**Background**

Households need somewhere to sit in a hall or at the foot of a bed, and somewhere to put shoes and linen. We want a storage bench with two drawers on metal frame legs, sold flat and put together by its owner. The maker is a furniture works with panel and light-metal shops. It has no foil press and no edge bander.

**Goals**

- Seat 300 to 400 mm above the floor.
- Carry 1,100 N on either half of the seat, or on both at once, with the drawers still free to move.
- Each drawer takes goods 500 mm wide, 300 mm deep and 120 mm high, weighing 7 kg.
- Each drawer opens at least 220 mm to a stop, with 25 N or less when loaded.
- A handle stands 200 N outward or downward with its drawer shut.
- The bench does not tip with both drawers open and loaded.
- A floor cleaner 90 mm high passes underneath from the front.
- It stands without rocking on a flat floor and does not scratch wood.

**Constraints**

- 10,000 benches a year.
- At most 1,500 mm long and 480 mm deep, handles included.
- At most 35 kg.
- No packed item thicker than 75 mm.
- The owner has a screwdriver, a hammer and a hex key.
- Dry indoor use.
- Factory cost of at most €70, packed.

# The design

## What sitters and drawers put into the bench

Each bay of the seat must carry 1,100 N, each drawer 7 kg and each handle 200 N. With a sitter at the middle of each bay, a top that runs on over the divider puts 2 × 11/16 × 1,100 ≈ 1,500 N on it. The middle is therefore the most heavily loaded line.

The height is a 125 mm base plus a 222 mm case, 347 mm in all. The panels are 1,320 × 395 mm. Back, strap screws and handles bring the depth to 431 mm. An 18 mm divider leaves two bays of 633.5 mm.

## Three choices that set the layout

| Choice | Option | At the limits | Result |
|---|---|---|---|
| Seat | 15 mm plywood alone | sags 5.8 mm; the drawer gap is 3 mm | lands on the drawer |
| | 24 mm plywood | 1.4 mm; adds 3.2 kg | works, but 60% more of the dearest board |
| | 15 mm plywood on a steel tube | 1.6 mm; adds 1.4 kg | chosen |
| Base | one welded frame | 125 mm thick in the carton | too thick |
| | four loose legs | hang on short screws in 15 mm board, with a 125 mm lever | could work loose |
| | two end frames and bolted rails | 46 mm thick with their tabs | chosen |
| Drawers | wooden runners | 0.3 × 11.5 kg × 9.81 = 34 N | too stiff |
| | slides opening their full 342 mm | tipping about 39 N·m against 37 N·m | tips over |
| | ball slides opening 250 mm | tipping 18 N·m at 7 kg | chosen |

The sags are F·L³/48EI over one bay, with 9,000 N/mm² for birch plywood along its face grain.

## Keeping the seat off the drawers

The stiffener is a 25 × 25 × 1.5 mm tube, 92.5 mm behind the front edge. It lies in a notch of the divider and a blind pocket of each side, 9 mm above the drawer boxes. If it took the whole load, 1,100 × 633.5 / 4 = 174 N·m would give about 173 MPa at mid-bay, against a yield of 235. The screw access holes are away from mid-bay.

The pocket leaves 23 mm of full board beside the front connector, whose press fit pushes the board apart.

## A fifth foot under the divider

If the two rails carried the divider's 1,500 N at mid-span, each would see 750 × 1,270 / 4 = 238 N·m, or 470 MPa, and yield. A centre foot takes most of this load instead. It stands 66 mm in front of mid-depth, on the side where the stiffener bears on the divider.

## Bolting thin tube without crushing it

Legs, cross tubes and rails share one 20 × 20 × 1.2 mm tube. The rail bolt's head passes through the leg's outer wall and bears on a U-shaped spacer inside. This clamps only the inner wall against a tapped plate in the rail's end. The spacer is 17 mm long in a 17.6 mm bore, so it drops in from the leg's open top.

The rails lie directly under the case, 105 mm clear of the floor. Tabs on the upper cross tubes are bolted to sleeve nuts through the bottom, so no machine thread is cut in board.

## Drawers that open easily and stop

The slides are 17 mm high and lie in grooves in the drawer sides, which keeps the boxes 620.5 mm wide. Their own tabs stop them shut and open. Inside, each drawer is about 596 × 334 × 136 mm.

Ribbed dowels hold the front to the sides. A 200 N pull at the middle of the handle puts 200 × 92/100 / 2 = 92 N on each upper dowel. The handle bar stands 20 mm clear of the front for fingers.

## Board, tube and strip at 10,000 a year

Cost puts plywood only where stiffness pays, in the top. All other panels are MDF. With no foil or edge banding, the panels are painted.

| Pieces | Material | Process and what it asks |
|---|---|---|
| Top | plywood | saw, bore, paint; seat edge eased 1 mm |
| Bottom, sides, divider | MDF, 15 mm; divider 18 mm | saw, bore, rout the stiffener's seats, paint; stock drills, most holes from one face |
| Drawer fronts, sides, backs | MDF, 18 and 12 mm | saw, groove, bore, paint; grooves run out at both ends |
| Back, drawer bottoms | MDF, 3 and 6 mm | saw and paint, back also bored; plain rectangles |
| Legs, cross tubes, rails, foot post | S235 tube | saw square, machine where needed, weld, powder coat; vents in closed tubes |
| Stiffener | S235 tube | saw, drill in a jig, powder coat |
| Tabs, foot plate | DC01, 3 mm | stamp, weld, powder coat; round corners |
| Nut plates | S235, 4 mm | stamp, draw a collar, tap; mask the thread |
| Spacers | DC01, 2 mm | blank, bend, zinc plate |
| Handle bars and posts | 11SMnPb30 | turn, bore, nickel plate |
| Foot caps | HDPE | mould; even walls, draft |

Bought: slides, corner connectors, cams and their dowels, ribbed dowels, push pins, screw nails, webbing straps, wall plugs, sleeve nuts, bolts and screws. The cam needs a bore 13.5 mm deep, which sets the divider's 18 mm.

## Building it upside down

1. The factory welds and coats the frames, rails and foot, presses in the caps and handle posts, and fits slides and connectors.
2. The owner lays the top face down, screws on the stiffener and cam dowels, then adds the sides and divider and turns the cams.
3. The bottom goes on, then the centre foot.
4. The base is bolted up separately, because the case will cover the open leg tops through which the spacers enter. It is then bolted to the case.
5. The drawers are built, slid in and screwed to their slides.
6. The back is nailed on with 24 screw nails and holds the case square.
7. A strap is screwed through each end of the back into the top's rear edge. The owner turns the straps level, so that they reach out past the ends, and sets the bench in place. The straps are then screwed taut by their third eyelet to the wall beside it, or to a bed at least 1,430 mm wide, and their loose ends tucked behind the bench. Two more of their screws and two wall plugs belong in the box, but the model does not yet have them.

## Check against the brief

| Target | Verdict |
|---|---|
| Seat height 300–400 mm | met, 347 mm |
| 1,500 × 480 mm | met, 1,320 × 431 mm; about 1,430 mm long over the fixed straps, with their ends tucked in |
| 35 kg | met by estimate, about 29 kg: board 23, tube 4.5, the rest hardware |
| 1,100 N a half, drawers free | to be tested; 1.6 mm mid-bay, but an estimated 2.6 mm at the front edge with 1,100 N all on the front 100 mm, against 3 mm |
| Drawer room | met, 596 × 334 × 136 mm for goods of 500 × 300 × 120 mm |
| 7 kg in a drawer | to be tested; the bottom should sag 0.8 mm, 2.5 mm after creep, with 16 mm below it |
| Opens 220 mm to a stop | met, 250 mm |
| 25 N to open | to be tested on the bought slides |
| 200 N on a handle | outward to be tested: the dowels should hold about 210 N each, and the posts' press fits in the bar need a pull test; downward not met, as 200 N exceeds the slides' 15 kg a pair. Before release, a plastic rest on the bottom panel must carry each end of a shut drawer's front; its height and drag have to be tried against the 25 N to open, and it must not lift the front, which has only 3 − 2.6 = 0.4 mm to spare under a sitter at the seat's edge; the model does not yet have these rests |
| No tipping, drawers open | met with the goods spread over the drawers: about 37 N·m holds it down against 18 |
| 90 mm underneath | met, 105 mm under the rails, on either side of the centre foot |
| No rocking | to be tested; five feet without adjusters need a welding fixture good to 0.5 mm |
| No scratches on wood | met, every foot has a plastic cap |
| Packed thickness 75 mm | met, 64 mm at the centre foot |
| Household tools | met for assembly; not met for fixing the straps (see below) to a masonry wall, which also takes a drill: the buyer has to say whether owners can be asked for one, or another fixing must be found |
| €70 | not costed; MDF below the seat, one frame tube and part-opening slides serve it, but shop times at 10,000 a year and prices of materials, bought parts and packing have to be added up before release |
| Dry indoor use | met, all board is painted and the steel frame is powder-coated outside; its masked threads and tube bores can stay bare in dry rooms |

Weak spots, all of them still open:

- **Leaning on an open drawer.** About 40 N·m / 0.275 m = 145 N down on its handle lifts the rear feet when the drawers are empty. The slides carry 15 kg a pair, the drawer's own 4.5 kg included, and are not made for that load, so stronger ones must be found. A small child weighs as much, so two webbing straps tie the rear edge of the plywood top, not the thin back, to the wall, or to the bed at whose foot it stands. A child of 25 kg on the handle would pull the top's rear edge forward with about (245 × 0.275 − 40) / 0.338 = 81 N, or (245 × 0.275 + 18 − 37) / 0.338 = 143 N with both drawers open and loaded. The straps lie across this pull, so each is stretched harder: with the edge 15 mm forward on 90 mm of strap, by about 143 / 2 × 91 / 15 = 434 N. A bed narrower than about 1,430 mm gives them no hold beside the bench; how to tie it there is still open. Before release, straps, fixings and slides must be tested with a child's weight on the open drawer.
- **The plywood grade.** A softer plywood than birch could close the drawer gap in the front-edge case, so the purchase specification must call for birch with 9,000 N/mm² along its face grain.
- **The front upper connectors.** Their grip beside the stiffener's pocket needs proving on a first sample; if the board splits there, the pocket must move further back with the stiffener, and the sag at the front edge, which has only 0.4 mm to spare, must be worked out again.

design.py (build123d, millimetres) builds the pieces and their assembly, and ends with product, the parts list, where each made piece names the folder of its shop programs. Its other words: bodies: what moves as one, the first standing still; joins: how the copies of a body hold; joints: a tree, each at 0 in the pose drawn; stops: copies that meet at the end of a range; order: each copy with the way it comes from, and how far; show: about six seconds of the product at work; carries: the load of its use; yearly: how many are made in a year; spec: the ratings, loads, sizes and flows of such a product.

FILE: design.py
"""Flat-pack storage bench: a panel case with two drawers on a base of square steel tube."""
from build123d import *


ENDS = (-1, 1)
CORNERS = [(i, j) for i in ENDS for j in ENDS]
ON_BASE = (Align.CENTER, Align.CENTER, Align.MIN)
HANGING = (Align.CENTER, Align.CENTER, Align.MAX)
M4, M6 = 4, 6

# Case
LENGTH, DEPTH, BASE_H, BAY_H = 1320, 395, 125, 192
PANEL, DIVIDER = 15, 18
OVERHANG = 2.5  # of top and bottom, at the ends and the front
EDGE_R = 1  # the seat's eased edge
SHEET, BACK_INSET = 3, 3  # the back
FLOOR_Z = BASE_H + PANEL
ROOF_Z = FLOOR_Z + BAY_H
HEIGHT = ROOF_Z + PANEL
REAR_Y = DEPTH / 2
SIDE_X = LENGTH / 2 - OVERHANG - PANEL  # inner face of a side
BAY_W = SIDE_X - DIVIDER / 2
BAY_X = SIDE_X - BAY_W / 2
BACK_L, BACK_H = 2 * (SIDE_X + PANEL - BACK_INSET), BAY_H + 2 * (PANEL - BACK_INSET)
CASE_Z = FLOOR_Z + BAY_H / 2

# Case fittings
PEG_YS = (-153.5, 166.5)
PIP_D = 2  # a pin hole through the top over each peg
PEG_D, PEG_L, PEG_BORE_L = 10, 10, 11  # expanding peg of a 25 mm corner connector
POCKET_D, POCKET_L, POCKET_IN = 25, 12, 10  # its housing
CAM_D, CAM_L, CAM_IN, CAM_TURN = 15, 13.5, 24, 190  # 15 mm cam lock for 18 mm board
DOWEL_BORE_D, DOWEL_PILOT_D, DOWEL_PILOT_L = 8, 5, 12  # its screw-in dowel
DIVIDER_YS = (-120, 120)  # screws below; the cams above are in line with the pegs
SCREW_HOLE_D, SCREW_PILOT_D, SCREW_PILOT_L = 5.5, 3.5, 27  # 5 mm divider screw
SCREW_HEAD_D, COUNTERSINK_D = 10, 10.5
NAIL_D, NAIL_L, NAIL_PILOT_D, NAIL_PILOT_L = 2, 15, 1.6, 12.5  # pilots keep the board's edge from splitting
NAIL_HEAD_H, NAIL_HOLE_D, NAIL_PITCH_X, NAIL_PITCH_Z = 2, 2.5, 168, 40
GRIP = 0.08  # barbs of the bought push-in fittings stand about 0.6 over their bores; drawn as crushed
PEG_X = SIDE_X + PEG_D / 2
PEGS = [(i * PEG_X, y) for i in ENDS for y in PEG_YS]
CAMS = [(y, BAY_H / 2 - CAM_IN) for y in PEG_YS]
NAIL_XS, NAIL_UPS = [(n - 3.5) * NAIL_PITCH_X for n in range(8)], [(n - 1.5) * NAIL_PITCH_Z for n in range(4)]
NAILS = [(x, j * (BAY_H + PANEL) / 2) for j in ENDS for x in NAIL_XS] + [(i * (SIDE_X + PANEL / 2), up) for i in ENDS for up in NAIL_UPS]

# Straps: webbing with eyelets, screwed through the back into the top's rear edge, to tie the bench to a wall or bed
STRAP_W, STRAP_T, STRAP_R, STRAP_PITCH, STRAP_END = 15, 1.5, 3, 45, 8
STRAP_XS, STRAP_LIFT = (-616, 616), 6  # lift over the top's underside; leaves 3.6 of the back above the hole
STRAP_HEAD_H, STRAP_PILOT_L = 3.5, 34.5  # 4.2 x 38 screw
STRAP_EYES = [(0, -n * STRAP_PITCH) for n in range(5)]

# Stiffener: a steel tube under the seat, borne in a notch of the divider and a pocket of each side
STIFFENER, STIFFENER_WALL, STIFFENER_IN = 25, 1.5, 8
STIFFENER_Y = -105  # leaves over 20 of full board behind the front connector's press fit
NOTCH_W, NOTCH_R, NOTCH_L = STIFFENER + 1, 2.5, STIFFENER_IN + 1
STIFFENER_XS, ACCESS_D, STIFFENER_PILOT_L = (-560, -140, 140, 560), 10, 12.5  # screws through its upper wall
STIFFENER_L = 2 * (SIDE_X + STIFFENER_IN)
STIFFENER_SCREWS = [(x, STIFFENER_Y) for x in STIFFENER_XS]

# Slides: standard 17 mm groove-mounted ball slide
SLIDE_H, SLIDE_T, SLIDE_L, TRAVEL = 17, 10, 342, 250
SLIDE_WEB, SLIDE_TAB, SLIDE_Y = 1, 2, -173
SIDE_ROOM, SLIDE_THREAD_L = 10.5, 4  # the slide asks for 10 to 10.6 beside the drawer, and the paint takes 0.2
SLIDE_HOLE_YS = (-144, -16, 112)
SLIDE_SPARE_YS = tuple(y + 16 for y in SLIDE_HOLE_YS)  # staggered on the divider's left face
SLIDE_PILOT_D, SLIDE_PILOT_L = 2.5, 12.5
SLIDE_ALL_YS = SLIDE_HOLE_YS + SLIDE_SPARE_YS

# Drawers
GAP, SETBACK = 3, 4
FRONT_T, WALL, TRAY_T = 18, 12, 6
BOX_H, BOX_D, BOX_LIFT, TAIL = 150, 350, 8, 4
GROOVE_L, SHEET_LIFT, SHEET_PLAY, SLIDE_GROOVE_L, SLIDE_PLAY = 6, 8, 0.6, 4, 0.4
PIN_D, PIN_PITCH, PIN_END_L = 5, 100, 24  # bores for the push pins
STUB_D, STUB_L, SHANK_D, SHANK_L = 8, 14, 5, 30  # a ribbed dowel's ends, in the front and in the side
STUB_BORE_L, SHANK_BORE_L = STUB_L + 0.5, SHANK_L + 2
M4_HOLE_D, DRAWER_SCREW_Y = 4.5, -90
FRONT_W, FRONT_H = BAY_W - 2 * GAP, BAY_H - 2 * GAP
FACE_Y = -REAR_Y + SETBACK
BOX_Y = FACE_Y + FRONT_T
BOX_W = BAY_W - 2 * (SIDE_ROOM - SLIDE_GROOVE_L)
INSIDE_W, INSIDE_D = BOX_W - 2 * WALL, BOX_D - TAIL - WALL
SLIDE_Z = FLOOR_Z + BOX_LIFT + BOX_H / 2  # drawer pieces have their origin at this height
FRONT_UP = CASE_Z - SLIDE_Z
SHEET_GROOVE_W, SLIDE_GROOVE_W = TRAY_T + SHEET_PLAY, SLIDE_H + SLIDE_PLAY
SLIDE_GROOVE_UP = -SLIDE_PLAY / 2  # the groove's upper wall rests on the slide
SHEET_GROOVE_UP = -BOX_H / 2 + SHEET_LIFT + SHEET_GROOVE_W / 2
TRAY_W, TRAY_D = (inside + 2 * (GROOVE_L - SHEET_PLAY) for inside in (INSIDE_W, INSIDE_D))
PIN_UPS = (-PIN_PITCH / 2, PIN_PITCH / 2)
PIN_X, PIN_BACK = (BOX_W - WALL) / 2, INSIDE_D + WALL / 2
FRONT_DOWELS = [(i * PIN_X, up) for i in ENDS for up in PIN_UPS]

# Handles: M4 at the standard 128 mm centres
BAR_D, BAR_L, BAR_CHAMFER, BAR_OUT = 12, 200, 1.5, 26
POST_D, POST_PITCH, HANDLE_Z = 10, 128, 265
SEAT_D, SEAT_UP, SOCKET_D, SOCKET_L = 10.2, 2.5, 6, 6
SPIGOT_D, SPIGOT_L, SPIGOT_CHAMFER = 6.06, 5.5, 0.5  # as turned; knurling raises it to about 6.3
POST_THREAD_L, POST_DRILL_D, POST_DRILL_L = 12, 3.3, 15
POST_L = BAR_OUT - SEAT_UP
POST_XS = (-POST_PITCH / 2, POST_PITCH / 2)
HANDLE_HOLES = [(x, HANDLE_Z - SLIDE_Z) for x in POST_XS]

# Base
TUBE, TUBE_R, FRAME_IN_X, FRAME_IN_Y, CROSS_LIFT = 20, 2, 5, 1.5, 5
FOOT_TUBE, FOOT_Y = 30, -66
SCORE_PITCH, SCORE_FROM, SCORE_TO = 9.5, 14, 38  # two scored lines over each spacer
TICK_IN, TICK_L = 6.5, 6  # a scored line over each nut plate
SCORE_W, SCORE_DEPTH = 0.9, 0.4  # their vee section
LEG_RINGS, POST_RINGS = (3, 7), (3,)  # fine lines round each foot, from the tube's end
RING_W, RING_DEPTH = 0.6, 0.3  # their section
TUBE_WALL, PLATE, PLATE_R, M6_HOLE_D = 1.2, 3, 1.5, 6.6
VENT_D, VENT_IN = 4, 15
TAB_W, TAB_L, TAB_R, TAB_HOLE_D, TAB_HOLE_IN, TAB_Y = 25, 26, 6, 8, 14, 112
NUT_T, NUT_R, COLLAR_H, INSIDE_PLAY = 4, 2, 2, 0.3
SPACER_T, SPACER_R, SPACER_W, SPACER_LEG = 2, 3.25, 17, 28
BOLT_HEAD_D, BOLT_HEAD_H, HEAD_HOLE_D = 10, 4, 10.5  # DIN 7984 M6; the head passes the leg's outer wall
FOOT_PLATE, FOOT_PLATE_R, FOOT_PITCH, FOOT_HOLE_D = 64, 5, 44, 4.8
FOOT_PILOT_D, FOOT_PILOT_L = 3, 11
CAP_H, CAP_CHAMFER = 3, 1
PLUG_L, PLUG_WALL, PLUG_FLOOR, PLUG_R, PLUG_PLAY, DRAFT = 12, 1.4, 1.5, 2.5, 0.6, 1
RIB_W, RIB_GRIP, RIB_LEAD, RIB_PITCH = 1.2, 0.6, 1, 6  # the ribs stand over the tube's bore
LEG_X, LEG_Y = LENGTH / 2 - FRAME_IN_X - TUBE / 2, DEPTH / 2 - FRAME_IN_Y - TUBE / 2
LEG_L, CROSS_L, RAIL_L = BASE_H - CAP_H, 2 * LEG_Y - TUBE, 2 * LEG_X - TUBE
FOOT_L = LEG_L - PLATE
RAIL_Z, TICK_X = BASE_H - TUBE / 2, RAIL_L / 2 - TICK_IN
INSERT_W = TUBE - 2 * TUBE_WALL - INSIDE_PLAY  # nut plate
SPACER_X = RAIL_L / 2 + TUBE_WALL + SPACER_W / 2
VENT_YS = (-CROSS_L / 2 + VENT_IN, CROSS_L / 2 - VENT_IN)
SLEEVES = [(i * (RAIL_L / 2 - TAB_HOLE_IN), j * TAB_Y) for i, j in CORNERS]
FOOT_HOLES = [(i * FOOT_PITCH / 2, j * FOOT_PITCH / 2) for i, j in CORNERS]
FOOT_SCREWS = [(x, FOOT_Y + y) for x, y in FOOT_HOLES]


# Panels lie as on the router, with the bored face at z = 0.
# hand is 1 where that face looks toward +x in the bench, and -1 where it looks toward -x.
def make_top():
    with BuildPart() as top:
        Box(LENGTH, DEPTH, PANEL, align=HANGING)
        fillet(top.faces().sort_by(Axis.Z)[0].edges(), EDGE_R)
        with Locations(*PEGS):
            Hole(PEG_D / 2, PEG_BORE_L)
            Hole(PIP_D / 2)
        with Locations(*[(0, y) for y in PEG_YS]):
            Hole(DOWEL_PILOT_D / 2, DOWEL_PILOT_L)
        with Locations(*STIFFENER_SCREWS):
            Hole(FOOT_PILOT_D / 2, STIFFENER_PILOT_L)
        with Locations(Plane.XZ.offset(-REAR_Y)), Locations(*[(x, -STRAP_LIFT) for x in STRAP_XS]):
            Hole(FOOT_PILOT_D / 2, STRAP_PILOT_L)
        with Locations(Plane.XZ.offset(-REAR_Y)), Locations(*[(x, -PANEL / 2) for x in NAIL_XS]):
            Hole(NAIL_PILOT_D / 2, NAIL_PILOT_L)
    return top.part


def make_bottom():
    with BuildPart() as bottom:
        Box(LENGTH, DEPTH, PANEL, align=HANGING)
        with Locations(*PEGS, *SLEEVES):  # the M6 sleeve nuts take the same drill
            Hole(PEG_D / 2)
        with Locations(*[(0, y) for y in DIVIDER_YS]):
            CounterSinkHole(SCREW_HOLE_D / 2, COUNTERSINK_D / 2, counter_sink_angle=90)
        with Locations(*FOOT_SCREWS):
            Hole(FOOT_PILOT_D / 2, FOOT_PILOT_L)
        with Locations(Plane.XZ.offset(-REAR_Y)), Locations(*[(x, -PANEL / 2) for x in NAIL_XS]):
            Hole(NAIL_PILOT_D / 2, NAIL_PILOT_L)
    return bottom.part


def pockets(hand):
    return [(hand * y, j * (BAY_H / 2 - POCKET_IN)) for y in PEG_YS for j in ENDS]


def slide_pilots(hand, ys=SLIDE_HOLE_YS):
    return [(hand * y, -FRONT_UP) for y in ys]


def notch(hand):
    """The stiffener's seat, open at the panel's upper edge."""
    with BuildSketch() as seat:
        with Locations((hand * STIFFENER_Y, BAY_H / 2)):
            RectangleRounded(NOTCH_W, 2 * STIFFENER, NOTCH_R)
    return seat.sketch


def side(hand):
    with BuildPart() as panel:
        with Locations((hand * OVERHANG / 2, 0)):
            Box(DEPTH - OVERHANG, BAY_H, PANEL, align=HANGING)
        with Locations(*pockets(hand)):
            Hole(POCKET_D / 2, POCKET_L)
        with Locations(*slide_pilots(hand)):
            Hole(SLIDE_PILOT_D / 2, SLIDE_PILOT_L)
        extrude(notch(hand), -NOTCH_L, mode=Mode.SUBTRACT)
        with Locations(Plane.YZ.offset(hand * REAR_Y)), Locations(*[(up, -PANEL / 2) for up in NAIL_UPS]):
            Hole(NAIL_PILOT_D / 2, NAIL_PILOT_L)
    return panel.part


def make_left_side():
    return side(1)


def make_right_side():
    return side(-1)


def make_divider():
    with BuildPart() as divider:
        with Locations((OVERHANG / 2, 0)):
            Box(DEPTH - OVERHANG, BAY_H, DIVIDER, align=HANGING)
        with Locations(*CAMS):
            Hole(CAM_D / 2, CAM_L)
        with Locations(*slide_pilots(1, SLIDE_ALL_YS)):
            Hole(SLIDE_PILOT_D / 2)
        extrude(notch(1), -DIVIDER, mode=Mode.SUBTRACT)
        with Locations(Plane.XZ.offset(-BAY_H / 2)), Locations(*[(y, -DIVIDER / 2) for y in PEG_YS]):
            Hole(DOWEL_BORE_D / 2, CAM_IN)
        with Locations(Plane.XZ.offset(BAY_H / 2)), Locations(*[(y, -DIVIDER / 2) for y in DIVIDER_YS]):
            Hole(SCREW_PILOT_D / 2, SCREW_PILOT_L)
    return divider.part


def make_back():
    with BuildPart() as back:
        Box(BACK_L, BACK_H, SHEET, align=HANGING)
        with Locations(*NAILS):
            Hole(NAIL_HOLE_D / 2)
        with Locations(*[(x, BAY_H / 2 + STRAP_LIFT) for x in STRAP_XS]):
            Hole(FOOT_HOLE_D / 2)
    return back.part


def make_drawer_front():
    with BuildPart() as front:
        with Locations((0, FRONT_UP)):
            Box(FRONT_W, FRONT_H, FRONT_T, align=HANGING)
        with Locations((0, SHEET_GROOVE_UP)):
            Box(FRONT_W, SHEET_GROOVE_W, GROOVE_L, align=HANGING, mode=Mode.SUBTRACT)
        with Locations(*FRONT_DOWELS):
            Hole(STUB_D / 2, STUB_BORE_L)
        with Locations(*HANDLE_HOLES):
            Hole(M4_HOLE_D / 2)
    return front.part


def drawer_side(hand):
    """The origin is at the front end of the outer face."""
    with BuildPart() as wall:
        with Locations((hand * BOX_D / 2, 0)):
            Box(BOX_D, BOX_H, WALL, align=HANGING)
            with Locations((0, SLIDE_GROOVE_UP)):
                Box(BOX_D, SLIDE_GROOVE_W, SLIDE_GROOVE_L, align=HANGING, mode=Mode.SUBTRACT)
            with Locations((0, SHEET_GROOVE_UP, -WALL)):
                Box(BOX_D, SHEET_GROOVE_W, GROOVE_L, align=ON_BASE, mode=Mode.SUBTRACT)
        with Locations((hand * (DRAWER_SCREW_Y - BOX_Y), 0)):
            Hole(M4_HOLE_D / 2)
        with Locations(*[(hand * PIN_BACK, up) for up in PIN_UPS]):
            Hole(PIN_D / 2)
        with Locations(Plane.YZ), Locations(*[(up, -WALL / 2) for up in PIN_UPS]):
            Hole(SHANK_D / 2, SHANK_BORE_L)
    return wall.part


def make_left_drawer_side():
    return drawer_side(-1)


def make_right_drawer_side():
    return drawer_side(1)


def make_drawer_back():
    with BuildPart() as wall:
        Box(INSIDE_W, BOX_H, WALL, align=HANGING)
        with Locations((0, SHEET_GROOVE_UP)):
            Box(INSIDE_W, SHEET_GROOVE_W, GROOVE_L, align=HANGING, mode=Mode.SUBTRACT)
        with Locations(*[Plane.YZ.offset(i * INSIDE_W / 2) for i in ENDS]), Locations(*[(up, -WALL / 2) for up in PIN_UPS]):
            Hole(PIN_D / 2, PIN_END_L)
    return wall.part


def make_drawer_bottom():
    with BuildPart() as tray:
        Box(TRAY_W, TRAY_D, TRAY_T, align=HANGING)
    return tray.part


def make_handle_bar():
    with BuildPart() as bar:
        Cylinder(BAR_D / 2, BAR_L, rotation=(0, 90, 0))
        chamfer(bar.edges().filter_by(GeomType.CIRCLE), BAR_CHAMFER)
        with Locations(*[(x, 0, SEAT_UP) for x in POST_XS]):
            Cylinder(SEAT_D / 2, BAR_D, align=ON_BASE, mode=Mode.SUBTRACT)
            Hole(SOCKET_D / 2, SOCKET_L)
    return bar.part


def make_handle_post():
    with BuildPart() as post:
        Cylinder(POST_D / 2, POST_L, align=ON_BASE)
        with Locations((0, 0, POST_L)):
            Cylinder(SPIGOT_D / 2, SPIGOT_L, align=ON_BASE)
        chamfer(post.edges().sort_by(Axis.Z)[-1], SPIGOT_CHAMFER)
        Hole(POST_DRILL_D / 2, POST_DRILL_L)
        Hole(M4 / 2, POST_THREAD_L)
    return post.part


def tube_section(size, wall=TUBE_WALL):
    with BuildSketch() as section:
        RectangleRounded(size, size, TUBE_R)
        RectangleRounded(size - 2 * wall, size - 2 * wall, TUBE_R - wall, mode=Mode.SUBTRACT)
    return section.sketch


def ring_section(size):
    """A line across the tube's four flats, which runs out in its corners."""
    with BuildSketch() as section:
        Rectangle(size + 1, size + 1)
        Rectangle(size - 2 * RING_DEPTH, size - 2 * RING_DEPTH, mode=Mode.SUBTRACT)
    return section.sketch


def make_stiffener():
    """Lies along x with its upper face at z = 0."""
    with BuildPart() as tube:
        with BuildSketch(Plane.YZ), Locations((0, -STIFFENER / 2)):
            add(tube_section(STIFFENER, STIFFENER_WALL))
        extrude(amount=STIFFENER_L / 2, both=True)
        with Locations(*[(x, 0, -STIFFENER) for x in STIFFENER_XS]):
            Hole(FOOT_HOLE_D / 2)
            Hole(ACCESS_D / 2, 2 * STIFFENER_WALL)
    return tube.part


def make_leg():
    """Lies along x with its upper end at the origin and its outer face up."""
    with BuildPart() as leg:
        with BuildSketch(Plane.YZ):
            add(tube_section(TUBE))
        extrude(amount=LEG_L)
        with Locations((TUBE / 2, 0, TUBE / 2)):
            Hole(M6_HOLE_D / 2)
            Hole(HEAD_HOLE_D / 2, 2 * TUBE_WALL)
        with BuildSketch(Plane.XY.offset(TUBE / 2)):
            with Locations(*[((SCORE_FROM + SCORE_TO) / 2, j * SCORE_PITCH / 2) for j in ENDS]):
                SlotCenterToCenter(SCORE_TO - SCORE_FROM, SCORE_W)
        extrude(amount=-SCORE_DEPTH, taper=45, mode=Mode.SUBTRACT)
        with BuildSketch(*[Plane.YZ.offset(LEG_L - up) for up in LEG_RINGS]):
            add(ring_section(TUBE))
        extrude(amount=RING_W, mode=Mode.SUBTRACT)
    return leg.part


def make_cross_tube():
    with BuildPart() as tube:
        with BuildSketch(Plane.XZ):
            add(tube_section(TUBE))
        extrude(amount=CROSS_L / 2, both=True)
        with Locations(*[(0, y, -TUBE / 2) for y in VENT_YS]):
            Hole(VENT_D / 2, 2 * TUBE_WALL)
    return tube.part


def make_rail():
    """Lies along x with its outer face up."""
    with BuildPart() as rail:
        with BuildSketch(Plane.YZ):
            add(tube_section(TUBE))
        extrude(amount=RAIL_L / 2, both=True)
        with BuildSketch(Plane.XY.offset(TUBE / 2)):
            with GridLocations(2 * TICK_X, 0, 2, 1):
                SlotCenterToCenter(TICK_L, SCORE_W, rotation=90)
        extrude(amount=-SCORE_DEPTH, taper=45, mode=Mode.SUBTRACT)
    return rail.part


def make_foot_post():
    with BuildPart() as post:
        with BuildSketch():
            add(tube_section(FOOT_TUBE))
        extrude(amount=FOOT_L)
        with BuildSketch(*[Plane.XY.offset(up) for up in POST_RINGS]):
            add(ring_section(FOOT_TUBE))
        extrude(amount=-RING_W, mode=Mode.SUBTRACT)
    return post.part


def make_foot_plate():
    with BuildPart() as plate:
        with BuildSketch():
            RectangleRounded(FOOT_PLATE, FOOT_PLATE, FOOT_PLATE_R)
        extrude(amount=PLATE)
        with Locations(*FOOT_HOLES):
            Hole(FOOT_HOLE_D / 2)
    return plate.part


def make_tab():
    """The origin is on the hole; the edge toward -x is welded."""
    with BuildPart() as tab:
        with BuildSketch() as outline:
            with Locations((TAB_L / 2 - TAB_HOLE_IN, 0)):
                Rectangle(TAB_L, TAB_W)
            fillet(outline.vertices().group_by(Axis.X)[-1], TAB_R)
            fillet(outline.vertices().group_by(Axis.X)[0], PLATE_R)
        extrude(amount=PLATE)
        Hole(TAB_HOLE_D / 2)
    return tab.part


def make_nut_plate():
    """Welded flush into the rail's end, so that it bears on the leg; tapped for the ISO M6 rail bolt."""
    with BuildPart() as plate:
        with BuildSketch():
            RectangleRounded(INSERT_W, INSERT_W, NUT_R)
        extrude(amount=NUT_T)
        Cylinder((M6 + NUT_T) / 2, NUT_T + COLLAR_H, align=ON_BASE)  # drawn collar
        Hole(M6 / 2)
    return plate.part

def make_spacer():
    """A U that hangs over the rail bolt; it passes the head's force to the leg's inner wall, so the tube is not squeezed."""
    with BuildPart() as spacer:
        with BuildSketch(Plane.XZ):
            with Locations((0, -SPACER_LEG)):
                SlotCenterToCenter(2 * SPACER_LEG, 2 * (SPACER_R + SPACER_T), rotation=90)
                SlotCenterToCenter(2 * SPACER_LEG, 2 * SPACER_R, rotation=90, mode=Mode.SUBTRACT)
        extrude(amount=SPACER_W / 2, both=True)
        split(bisect_by=Plane.XY.offset(-SPACER_LEG))
    return spacer.part


def cap(size):
    """A thin, springy plug whose eight ribs press on the tube's bore; the tube's end stands on z = 0."""
    bore = size - 2 * TUBE_WALL
    plug = bore - PLUG_PLAY
    with BuildPart() as foot:
        with BuildSketch():
            with GridLocations(RIB_PITCH, 0, 2, 1):
                Rectangle(RIB_W, size)
            with GridLocations(0, RIB_PITCH, 1, 2):
                Rectangle(size, RIB_W)
        extrude(amount=PLUG_L, taper=DRAFT)
        with BuildPart(mode=Mode.INTERSECT) as crests:
            Box(bore + RIB_GRIP, bore + RIB_GRIP, PLUG_L, align=ON_BASE)
            chamfer(crests.faces().sort_by(Axis.Z)[-1].edges(), RIB_LEAD)
        with BuildSketch():
            RectangleRounded(plug, plug, PLUG_R)
        extrude(amount=PLUG_L, taper=DRAFT)
        with BuildSketch():
            RectangleRounded(size, size, TUBE_R)
        extrude(amount=-CAP_H)
        chamfer(foot.faces().sort_by(Axis.Z)[0].edges(), CAP_CHAMFER)
        with BuildPart(mode=Mode.SUBTRACT) as hollow:
            with BuildSketch(Plane.XY.offset(PLUG_FLOOR - CAP_H)):
                RectangleRounded(plug - 2 * PLUG_WALL, plug - 2 * PLUG_WALL, PLUG_R - PLUG_WALL)
            extrude(amount=PLUG_L + CAP_H, taper=-DRAFT)
            fillet(hollow.faces().sort_by(Axis.Z)[0].edges(), PLUG_WALL / 2)
    return foot.part


def make_leg_cap():
    return cap(TUBE)


def make_post_cap():
    return cap(FOOT_TUBE)

def turned(*outline, key=0, cross=0):
    """A fastener from its (radius, z) outline, head first, with a hexagon socket or a cross recess."""
    top = outline[0][1]
    with BuildPart() as fastener:
        with BuildSketch(Plane.XZ):
            Polygon((0, top), *outline, (0, outline[-1][1]), align=None)
        revolve(axis=Axis.Z)
        if key or cross:
            with BuildSketch(Plane.XY.offset(top)):
                if key:
                    RegularPolygon(key / 2, 6, major_radius=False)
                else:
                    Rectangle(cross, 1)
                    Rectangle(1, cross)
            extrude(amount=-1.8, mode=Mode.SUBTRACT)
    return fastener.part


def ribs(bore, top, count, pitch=2.5):
    """The outline of barbed rings that grip a bore."""
    crest, root = (bore + GRIP) / 2, bore / 2 - 0.6
    return [(r, top - (n + share) * pitch) for n in range(count) for r, share in ((crest, 0), (crest, 0.6), (root, 1))]


def make_rail_bolt():
    with BuildPart() as bolt:
        add(turned((BOLT_HEAD_D / 2, BOLT_HEAD_H), (BOLT_HEAD_D / 2, 0), (3, 0), (3, -30), key=4))
        fillet(bolt.faces().sort_by(Axis.Z)[-1].outer_wire().edges(), 1)
    return bolt.part


def make_tab_bolt():
    return turned((7.5, 2.5), (8.5, 1.5), (8.5, 0), (3, 0), (3, -15), key=4)


def make_sleeve_nut():
    with BuildPart() as nut:
        add(turned((7.5, 2.5), (8.5, 1.5), (8.5, 0), (4.5, 0), (4.5, -12), cross=6))
        with Locations((0, 0, -12)):
            Hole(M6 / 2, 11.5)
    return nut.part


def make_handle_screw():
    return turned((2.5, 2.5), (4.7, 0.7), (4.7, 0), (2, 0), (2, -25), cross=4)


def make_drawer_screw():
    return turned((2.5, 2.5), (4.7, 0.7), (4.7, 0), (2, 0), (2, -12), cross=4)


def make_slide_screw():
    return turned((2.2, 2.9), (3.3, 1.5), (3.3, 0), (1.75, 0), (1.75, -10.2), (0.3, -13), cross=4)


def make_foot_screw():
    return turned((2.6, 3.5), (4, 1.8), (4, 0), (2.1, 0), (2.1, -9.6), (0.4, -13), cross=4)


def make_stiffener_screw():
    return make_foot_screw()


def make_divider_screw():
    return turned((SCREW_HEAD_D / 2, 0), (2.5, -2.5), (2.5, -34), (0.2, -40), cross=5)


def make_nail():
    return turned((1.5, NAIL_HEAD_H), (2.5, 0.6), (2.5, 0), (NAIL_D / 2, 0), (NAIL_D / 2, 2 - NAIL_L), (0.1, -NAIL_L), cross=2.4)


def make_strap():
    """Drawn hanging from its first eyelet, at the origin; the owner turns it level to reach the wall or bed."""
    with BuildPart() as strap:
        with BuildSketch():
            with Locations(STRAP_EYES[2]):
                RectangleRounded(STRAP_W, 4 * STRAP_PITCH + 2 * STRAP_END, STRAP_R)
        extrude(amount=STRAP_T)
        with Locations(*STRAP_EYES):
            Hole(FOOT_HOLE_D / 2)
    return strap.part


def make_strap_screw():
    return turned((2.6, STRAP_HEAD_H), (4, 1.8), (4, 0), (2.1, 0), (2.1, -34.6), (0.4, -38), cross=4)


def make_push_pin():
    return turned((3.5, 1.5), (5, 0.7), (5, 0), *ribs(PIN_D, 0, 14))


def make_ribbed_dowel():
    """The barbs of its two ends are opposed, and the step between them seats on the drawer side."""
    shank = [(r, -z) for r, z in reversed(ribs(SHANK_D, 0, 12, SHANK_L / 12))]
    return turned(*shank, *ribs(STUB_D, 0, 7, STUB_L / 7))


def make_cam_dowel():
    return turned((3.25, 22), (3.25, 19.8), (1.7, 19.8), (1.7, 15), (3.9, 14), (3.9, 0), (3.15, 0), (3.15, -11), cross=2.4)


def make_cam():
    """Drawn locked, with the dowel toward +y; the ramp is the eccentric wall behind the dowel's head."""
    with BuildPart() as cam:
        add(turned((CAM_D / 2 - 0.1, 0), (CAM_D / 2 - 0.1, -CAM_L), cross=6))
        with Locations((0, -0.7, -4.5)):
            Cylinder(5.6, CAM_L, align=HANGING, mode=Mode.SUBTRACT)
        with BuildSketch(Plane.YZ.rotated((0, 0, -CAM_TURN))):  # slot for the neck
            with Locations((CAM_D / 2, -DIVIDER / 2)):
                Rectangle(10, 3.6)
        revolve(axis=Axis.Z, revolution_arc=CAM_TURN + 45, mode=Mode.SUBTRACT)
        with Locations(Rot(0, 0, -CAM_TURN) * Pos(0, CAM_D / 2, -4.5)):  # mouth
            Box(7, CAM_D, CAM_L, align=HANGING, mode=Mode.SUBTRACT)
    return cam.part


def make_connector():
    """The origin is on the panel's edge, and the split peg points to +y."""
    with BuildPart() as connector:
        with Locations((0, -POCKET_IN)):
            add(turned((POCKET_D / 2 + 1, 1), (POCKET_D / 2 + 1, 0), *ribs(POCKET_D, 0, 4, POCKET_L / 4)))
            Hole(5 / 2, 4)
        split(bisect_by=Plane.XZ)
        with Locations(Plane.XZ), Locations((0, -PEG_D / 2)):
            add(turned(*ribs(PEG_D, 0, 4, PEG_L / 4)))
            with Locations((0, 0, -2)):
                Box(1, 2 * PEG_D, PEG_L, align=HANGING, mode=Mode.SUBTRACT)
    return connector.part


def make_slide_track():
    """The fixed member with its two ball rows; its web lies on the panel at x = 0."""
    with BuildPart() as track:
        with BuildSketch(Plane.XZ.offset(-SLIDE_Y)):
            Rectangle(7.5, 11, align=(Align.MIN, Align.CENTER))
            with Locations((SLIDE_WEB, 0)):
                Rectangle(7.5, 9, align=(Align.MIN, Align.CENTER), mode=Mode.SUBTRACT)
            with Locations((5, -6.2), (5, 6.2)):
                Circle(1.25)
        extrude(amount=SLIDE_TAB - SLIDE_L)
        with Locations(*[(7.5, SLIDE_Y + SLIDE_TAB / 2, j * 5) for j in ENDS]):  # stop lugs
            Box(2.6, SLIDE_TAB, 1)
        with Locations(Plane.YZ), Locations(*[(y, 0) for y in SLIDE_ALL_YS]):
            Hole(4 / 2)
    return track.part


def make_slide_runner():
    """The moving member, with an M4 collar on a tongue that takes up the side room, and holes to reach the track's screws."""
    with BuildPart() as runner:
        with BuildSketch(Plane.XZ.offset(SLIDE_TAB - SLIDE_Y)):
            with Locations((SLIDE_T, 0)):
                Rectangle(8, SLIDE_H, align=(Align.MAX, Align.CENTER))
            Rectangle(2 * (SLIDE_T - SLIDE_WEB), 13, mode=Mode.SUBTRACT)
            with Locations((5, -6.2), (5, 6.2)):
                Circle(1.3, mode=Mode.SUBTRACT)
        extrude(amount=-SLIDE_L)
        for y in (SLIDE_Y - SLIDE_TAB, SLIDE_Y + SLIDE_TAB + TRAVEL):  # stops, shut and open
            with Locations((SLIDE_T, y, 0)):
                Box(2.3, SLIDE_TAB, 13, align=(Align.MAX, Align.MIN, Align.CENTER))
        with Locations(Plane.YZ.offset(SIDE_ROOM)):
            with Locations((DRAWER_SCREW_Y, 0)):
                Box(20, 12, SLIDE_WEB, align=HANGING)
                Cylinder(3, SLIDE_THREAD_L, align=HANGING)
                Hole(M4 / 2)
            with Locations(*[(y, 0) for y in SLIDE_ALL_YS]):
                Hole(8 / 2)
    return runner.part


def half_turn(sign):
    return 0 if sign > 0 else 180


def facing_x(hand, x, y, z):
    """Stands a piece up with its z axis along x."""
    return Plane((x, y, z), x_dir=(0, hand, 0), z_dir=(hand, 0, 0)).location


def facing_y(hand, x, y, z):
    """Stands a piece up with its z axis along y."""
    return Plane((x, y, z), x_dir=(-hand, 0, 0), z_dir=(0, hand, 0)).location


if __name__ == "__main__":
    FLIP = Rot(0, 180, 0)
    BAYS = (-BAY_X, BAY_X)
    SLIDES = [(-i, bay + i * BAY_W / 2) for bay in BAYS for i in ENDS]  # the way each looks, and its panel's face
    SCREWED_AT = (SLIDE_HOLE_YS, SLIDE_SPARE_YS, SLIDE_HOLE_YS, SLIDE_HOLE_YS)
    assembly = Compound(children=[
        Pos(0, 0, ROOF_Z) * FLIP * make_top(),  # Top-1
        Pos(0, 0, BASE_H) * FLIP * make_bottom(),  # Bottom-1
        facing_x(1, -SIDE_X, 0, CASE_Z) * make_left_side(),  # Left side-1
        facing_x(-1, SIDE_X, 0, CASE_Z) * make_right_side(),  # Right side-1
        facing_x(1, DIVIDER / 2, 0, CASE_Z) * make_divider(),  # Divider-1
        facing_y(1, 0, REAR_Y + SHEET, CASE_Z) * make_back(),  # Back-1
        *[facing_x(-i, i * SIDE_X, y, CASE_Z + j * BAY_H / 2) * Rot(0, 0, half_turn(j)) * make_connector() for i, j in CORNERS for y in PEG_YS],  # Connector
        Pos(0, STIFFENER_Y, ROOF_Z) * make_stiffener(),  # Stiffener-1
        *[Pos(x, y, ROOF_Z - STIFFENER_WALL) * FLIP * make_stiffener_screw() for x, y in STIFFENER_SCREWS],  # Stiffener screw
        *[Pos(0, y, ROOF_Z) * FLIP * make_cam_dowel() for y in PEG_YS],  # Cam dowel
        *[facing_x(1, DIVIDER / 2, y, ROOF_Z - CAM_IN) * make_cam() for y in PEG_YS],  # Cam
        *[Pos(0, y, BASE_H + (COUNTERSINK_D - SCREW_HEAD_D) / 2) * FLIP * make_divider_screw() for y in DIVIDER_YS],  # Divider screw
        *[facing_y(1, x, REAR_Y + SHEET, CASE_Z + z) * make_nail() for x, z in NAILS],  # Nail
        *[facing_y(1, x, REAR_Y + SHEET, ROOF_Z + STRAP_LIFT) * make_strap() for x in STRAP_XS],  # Strap
        *[facing_y(1, x, REAR_Y + SHEET + STRAP_T, ROOF_Z + STRAP_LIFT) * make_strap_screw() for x in STRAP_XS],  # Strap screw
        *[Pos(x, 0, SLIDE_Z) * Rot(0, half_turn(hand), 0) * make_slide_track() for hand, x in SLIDES],  # Slide track
        *[Pos(x, 0, SLIDE_Z) * Rot(0, half_turn(hand), 0) * make_slide_runner() for hand, x in SLIDES],  # Slide runner
        *[facing_x(hand, x + hand * SLIDE_WEB, y, SLIDE_Z) * make_slide_screw() for (hand, x), ys in zip(SLIDES, SCREWED_AT) for y in ys],  # Slide screw
        *[facing_y(1, bay, BOX_Y, SLIDE_Z) * make_drawer_front() for bay in BAYS],  # Drawer front
        *[facing_x(-1, bay - BOX_W / 2, BOX_Y, SLIDE_Z) * make_left_drawer_side() for bay in BAYS],  # Left drawer side
        *[facing_x(1, bay + BOX_W / 2, BOX_Y, SLIDE_Z) * make_right_drawer_side() for bay in BAYS],  # Right drawer side
        *[facing_y(-1, bay, BOX_Y + INSIDE_D, SLIDE_Z) * make_drawer_back() for bay in BAYS],  # Drawer back
        *[Pos(bay, BOX_Y + INSIDE_D / 2, SLIDE_Z - BOX_H / 2 + SHEET_LIFT + TRAY_T) * make_drawer_bottom() for bay in BAYS],  # Drawer bottom
        *[facing_y(1, bay + x, BOX_Y, SLIDE_Z + up) * make_ribbed_dowel() for bay in BAYS for x, up in FRONT_DOWELS],  # Ribbed dowel
        *[facing_x(i, bay + i * BOX_W / 2, BOX_Y + PIN_BACK, SLIDE_Z + up) * make_push_pin() for bay in BAYS for i in ENDS for up in PIN_UPS],  # Push pin
        *[facing_x(-i, bay + i * INSIDE_W / 2, DRAWER_SCREW_Y, SLIDE_Z) * make_drawer_screw() for bay in BAYS for i in ENDS],  # Drawer screw
        *[facing_y(1, bay, FACE_Y - BAR_OUT, HANDLE_Z) * make_handle_bar() for bay in BAYS],  # Handle bar
        *[facing_y(-1, bay + x, FACE_Y, HANDLE_Z) * make_handle_post() for bay in BAYS for x in POST_XS],  # Handle post
        *[facing_y(1, bay + x, BOX_Y, HANDLE_Z) * make_handle_screw() for bay in BAYS for x in POST_XS],  # Handle screw
        *[facing_x(i, i * LEG_X, j * LEG_Y, BASE_H) * Rot(0, 0, -90) * make_leg() for i, j in CORNERS],  # Leg
        *[Pos(i * LEG_X, 0, z) * make_cross_tube() for i in ENDS for z in (CROSS_LIFT + TUBE / 2, RAIL_Z)],  # Cross tube
        *[Pos(x, y, BASE_H - PLATE) * Rot(0, 0, half_turn(-x)) * make_tab() for x, y in SLEEVES],  # Tab
        *[Pos(i * LEG_X, j * LEG_Y, CAP_H) * make_leg_cap() for i, j in CORNERS],  # Leg cap
        *[facing_y(j, 0, j * LEG_Y, RAIL_Z) * make_rail() for j in ENDS],  # Rail
        *[facing_x(-i, i * RAIL_L / 2, j * LEG_Y, RAIL_Z) * make_nut_plate() for i, j in CORNERS],  # Nut plate
        *[facing_x(i, i * (SPACER_X + SPACER_W / 2), j * LEG_Y, RAIL_Z) * make_rail_bolt() for i, j in CORNERS],  # Rail bolt
        *[Pos(i * SPACER_X, j * LEG_Y, RAIL_Z + M6 / 2 - SPACER_R) * Rot(0, 0, 90) * make_spacer() for i, j in CORNERS],  # Spacer
        *[Pos(x, y, FLOOR_Z) * make_sleeve_nut() for x, y in SLEEVES],  # Sleeve nut
        *[Pos(x, y, BASE_H - PLATE) * FLIP * make_tab_bolt() for x, y in SLEEVES],  # Tab bolt
        Pos(0, FOOT_Y, BASE_H - PLATE) * make_foot_plate(),  # Foot plate-1
        Pos(0, FOOT_Y, CAP_H) * make_foot_post(),  # Foot post-1
        Pos(0, FOOT_Y, CAP_H) * make_post_cap(),  # Post cap-1
        *[Pos(x, y, BASE_H - PLATE) * FLIP * make_foot_screw() for x, y in FOOT_SCREWS],  # Foot screw
    ])

UP, DOWN, LEFT, RIGHT, AHEAD, BEHIND = [0, 0, 1], [0, 0, -1], [-1, 0, 0], [1, 0, 0], [0, -1, 0], [0, 1, 0]
WHITE, GREY, ZINC = "white paint", "grey paint", "zinc steel"
SITTER, HAND = 1100, 200  # newtons: on each bay, and on the handle of a shut drawer
SLIDE_UNIT = f"groove-mounted ball-bearing drawer slide {SLIDE_H} x {SLIDE_T} x {SLIDE_L}, 15 kg a pair"


def made(name, material, finish, **more):
    return {name: {"folder": name.lower().replace(" ", "_"), "material": material, "finish": finish, **more}}


def bought(name, what, material="steel", finish=ZINC, **more):
    return {name: {"bought": what, "material": material, "finish": finish, **more}}


def thread(male, d, pitch, start, end):
    return [{"male": male, "d": d, "pitch": pitch, "from": start, "to": end}]


def copies(name, *numbers):
    return [f"{name}-{n}" for n in numbers]


def batch(name, count, n):
    """The copies that belong to the n-th of several like groups."""
    return copies(name, *range(count * (n - 1) + 1, count * n + 1))


def put(names, way=None, travel=60, **more):
    return {"put": names, "from": way, "travel": travel, **more} if way else {"put": names}


def fit_slide(n, way):
    return [put([f"Slide track-{n}", f"Slide runner-{n}"], way), put(batch("Slide screw", 3, n), way)]


def drawer_copies(n):
    counts = {"Drawer front": 1, "Left drawer side": 1, "Right drawer side": 1, "Drawer back": 1, "Drawer bottom": 1, "Ribbed dowel": 4,
              "Push pin": 4, "Drawer screw": 2, "Slide runner": 2, "Handle bar": 1, "Handle post": 2, "Handle screw": 2}
    return [copy for name, count in counts.items() for copy in batch(name, count, n)]


def drawer_joins(n):
    joins = [[post, f"Handle bar-{n}", "press"] for post in batch("Handle post", 2, n)]
    for k, wall in ((2 * n - 1, f"Left drawer side-{n}"), (2 * n, f"Right drawer side-{n}")):
        joins += [[dowel, panel, "press"] for dowel in batch("Ribbed dowel", 2, k) for panel in (wall, f"Drawer front-{n}")]
        joins += [[pin, panel, "press"] for pin in batch("Push pin", 2, k) for panel in (wall, f"Drawer back-{n}")]
    return joins


def frame_joins(n):
    """MIG welds, ground flush on the outer faces and on the rails' ends."""
    joins = [[tube, leg, "weld"] for tube in batch("Cross tube", 2, n) for leg in batch("Leg", 2, n)]
    joins += [[tab, f"Cross tube-{2 * n}", "weld"] for tab in batch("Tab", 2, n)]
    return joins + [[plate, f"Rail-{n}", "weld"] for plate in copies("Nut plate", n, n + 2)]


def build_drawer(n):
    return [{"group": f"handle {n}", "steps": [put([f"Handle bar-{n}"]), put(batch("Handle post", 2, n), BEHIND)]},
            {"group": f"drawer {n}", "steps": [
                put([f"Drawer front-{n}"]), put(batch("Ribbed dowel", 4, n), BEHIND),
                put([f"Left drawer side-{n}", f"Right drawer side-{n}"], BEHIND),
                put([f"Drawer bottom-{n}"], BEHIND, 400), put([f"Drawer back-{n}"], BEHIND),
                put(batch("Push pin", 2, 2 * n - 1), LEFT), put(batch("Push pin", 2, 2 * n), RIGHT),
                put([f"@handle {n}"], AHEAD), put(batch("Handle screw", 2, n), BEHIND)]},
            put([f"@drawer {n}"], AHEAD, 400),
            *[{"put": [screw], "path": [[-i * 40, 0, 0], [0, STIFFENER, BOX_H / 2 + 15], [0, DEPTH, 0]]} for i, screw in zip(ENDS, batch("Drawer screw", 2, n))]]


def weld_frame_and_rail(n, inward):
    return [{"group": f"frame {n}", "steps": [
                put([f"Leg-{2 * n - 1}"]), put(batch("Cross tube", 2, n), BEHIND), put([f"Leg-{2 * n}"], BEHIND),
                put(batch("Tab", 2, n), inward), put(batch("Leg cap", 2, n), DOWN)]},
            {"group": f"rail {n}", "steps": [put([f"Rail-{n}"]), put([f"Nut plate-{n}"], LEFT), put([f"Nut plate-{n + 2}"], RIGHT)]}]


product = {
    "name": "Storage bench with two drawers",
    "yearly": 10000,
    "pieces": {
        # Birch, face grain lengthwise: on its stiffener it sags under 2 mm with the sitter on its front half, and clears the drawer
        **made("Top", "plywood", WHITE),
        **made("Stiffener", "mild steel S235", GREY),
        **made("Bottom", "MDF", WHITE),
        **made("Left side", "MDF", WHITE),
        **made("Right side", "MDF", WHITE),
        **made("Divider", "MDF", WHITE),
        **made("Back", "MDF", WHITE),
        **made("Drawer front", "MDF", WHITE),
        **made("Left drawer side", "MDF", WHITE),
        **made("Right drawer side", "MDF", WHITE),
        **made("Drawer back", "MDF", WHITE),
        **made("Drawer bottom", "MDF", WHITE),
        **made("Handle bar", "free-cutting steel 11SMnPb30", "nickel"),
        **made("Handle post", "free-cutting steel 11SMnPb30", "nickel"),
        **made("Leg", "mild steel S235", GREY),
        **made("Cross tube", "mild steel S235", GREY),
        **made("Rail", "mild steel S235", GREY),
        **made("Foot post", "mild steel S235", GREY),
        **made("Foot plate", "steel DC01", GREY),
        **made("Tab", "steel DC01", GREY),
        **made("Nut plate", "mild steel S235", GREY),
        **made("Spacer", "steel DC01", ZINC),
        **made("Leg cap", "HDPE", "black plastic", flexible=True),
        **made("Post cap", "HDPE", "black plastic", flexible=True),
        **bought("Slide track", SLIDE_UNIT),
        **bought("Slide runner", SLIDE_UNIT, threads=thread(False, M4, 0.7, [SIDE_ROOM, DRAWER_SCREW_Y, 0], [SIDE_ROOM - SLIDE_THREAD_L, DRAWER_SCREW_Y, 0])),
        **bought("Connector", "press-in corner connector 25 with expanding peg 10", "PA6", "white plastic"),
        **bought("Cam", "cam lock 15 for 18 mm board", "zinc"),
        **bought("Cam dowel", "screw-in cam dowel 24", threads=thread(True, 6.3, -2, [0, 0, 0], [0, 0, -11])),
        **bought("Ribbed dowel", f"double-barbed drawer dowel {STUB_D} x {STUB_L} / {SHANK_D} x {SHANK_L}", "PA6", "white plastic"),
        **bought("Push pin", "ribbed push pin 5 x 35", "PA6", "white plastic"),
        **bought("Nail", f"hammer-in screw nail {NAIL_D} x {NAIL_L} with cross recess", threads=thread(True, NAIL_D, -1, [0, 0, -SHEET], [0, 0, -NAIL_L])),
        **bought("Strap", f"nylon webbing strap {STRAP_W} x {STRAP_T} with eyelets", "PA6", "white plastic"),

        **bought("Tab bolt", "flat-head connector bolt M6 x 15", threads=thread(True, M6, 1, [0, 0, 0], [0, 0, -15])),
        **bought("Sleeve nut", "flanged sleeve nut M6 x 12", threads=thread(False, M6, 1, [0, 0, -12], [0, 0, -0.5])),
        **bought("Handle screw", "truss-head screw M4 x 25", threads=thread(True, M4, 0.7, [0, 0, 0], [0, 0, -25])),
        **bought("Drawer screw", "truss-head screw M4 x 12", threads=thread(True, M4, 0.7, [0, 0, 0], [0, 0, -12])),
        **bought("Rail bolt", "low-head socket screw DIN 7984 M6 x 30", finish="blackened steel", threads=thread(True, M6, 1, [0, 0, 0], [0, 0, -30])),
        "Slide screw": {"bought": "TAPPING 3.5x13"},
        "Foot screw": {"bought": "TAPPING 4.2x13"},
        "Stiffener screw": {"bought": "TAPPING 4.2x13"},
        "Divider screw": {"bought": "WOOD 5x40"},
        "Strap screw": {"bought": "TAPPING 4.2x38"},
    },
    "bodies": {"case": [], "left drawer": drawer_copies(1), "right drawer": drawer_copies(2)},
    "joins": [
        *[[c, panel, "press"] for n, panel in ((1, "Left side-1"), (2, "Right side-1")) for c in batch("Connector", 4, n)],
        *[[c, "Bottom-1", "press"] for c in copies("Connector", 1, 2, 5, 6)],
        *[[c, "Top-1", "press"] for c in copies("Connector", 3, 4, 7, 8)],
        # Each cam hooks its dowel's head and stays shut by friction on its ramp
        *[[f"Leg cap-{n}", f"Leg-{n}", "press"] for n in (1, 2, 3, 4)],
        ["Foot post-1", "Foot plate-1", "weld"], ["Post cap-1", "Foot post-1", "press"],
        *frame_joins(1), *frame_joins(2), *drawer_joins(1), *drawer_joins(2),
    ],
    "joints": [{"name": name, "type": "slide", "on": "case", "moves": f"{name} drawer", "at": [i * BAY_X, BOX_Y, SLIDE_Z], "axis": AHEAD, "range": [0, TRAVEL]}
               for name, i in (("left", -1), ("right", 1))],
    "stops": [{"joint": name, "at": at, "between": [f"Slide runner-{n}", f"Slide track-{n}"]} for name, n in (("left", 1), ("right", 4)) for at in (0, TRAVEL)],
    "order": [
        *weld_frame_and_rail(1, RIGHT), *weld_frame_and_rail(2, LEFT),
        {"group": "foot", "steps": [put(["Foot plate-1"]), put(["Foot post-1"], DOWN), put(["Post cap-1"], DOWN)]},
        {"group": "left side", "steps": [put(["Left side-1"]), *fit_slide(1, RIGHT), put(batch("Connector", 4, 1), RIGHT)]},
        {"group": "right side", "steps": [put(["Right side-1"]), *fit_slide(4, LEFT), put(batch("Connector", 4, 2), LEFT)]},
        {"group": "divider", "steps": [put(["Divider-1"]), *fit_slide(2, LEFT), *fit_slide(3, RIGHT)]},
        {"group": "base", "steps": [  # the rail bolts are tightened once the spacers are in
            put(["@frame 1"]), put(["@rail 1"], RIGHT), put(["@rail 2"], RIGHT), put(batch("Rail bolt", 2, 1), LEFT),
            put(["@frame 2"], RIGHT), put(batch("Rail bolt", 2, 2), RIGHT), put(batch("Spacer", 4, 1), UP)]},
        put(["Top-1"]), put(["Stiffener-1"], DOWN), put(batch("Stiffener screw", 4, 1), DOWN), put(copies("Cam dowel", 1, 2), DOWN),
        put(["@left side"], DOWN), put(["@right side"], DOWN), put(["@divider"], DOWN),
        *[put([f"Cam-{n}"], RIGHT, turn={"at": [0, y, ROOF_Z - CAM_IN], "axis": RIGHT, "angle": CAM_TURN}) for n, y in enumerate(PEG_YS, 1)],
        put(["Bottom-1"], DOWN), put(copies("Divider screw", 1, 2), DOWN),
        put(["@foot"], DOWN), put(batch("Foot screw", 4, 1), DOWN),
        put(["@base"], DOWN, 150), put(batch("Sleeve nut", 4, 1), UP), put(batch("Tab bolt", 4, 1), DOWN),
        *build_drawer(1), *build_drawer(2),
        put(["Back-1"], BEHIND), put(batch("Nail", len(NAILS), 1), BEHIND),
        put(copies("Strap", 1, 2), BEHIND), put(copies("Strap screw", 1, 2), BEHIND),
    ],

    "show": [{"move": {"left": TRAVEL}, "seconds": 1.5}, {"move": {"right": TRAVEL}, "seconds": 1.5},
             {"move": {"left": 0}, "seconds": 1.5}, {"move": {"right": 0}, "seconds": 1.5}],
    "carries": [{"on": ["Top-1"], "newtons": 2 * SITTER}, {"on": ["Drawer bottom-1"], "newtons": 70}, {"on": ["Drawer bottom-2"], "newtons": 70}],
    "spec": {"size": [LENGTH, DEPTH + SHEET + STRAP_T + STRAP_HEAD_H - SETBACK + BAR_OUT + BAR_D / 2, HEIGHT],
             "loads": [*[{"on": "Top-1", "newtons": SITTER, "way": DOWN, "at": [BAY_X, y, HEIGHT]} for y in (0, -DEPTH / 4)],
                       *[{"on": "Handle bar-1", "newtons": HAND, "way": way, "at": [-BAY_X, FACE_Y - BAR_OUT, HANDLE_Z]} for way in (AHEAD, DOWN)]]},
}
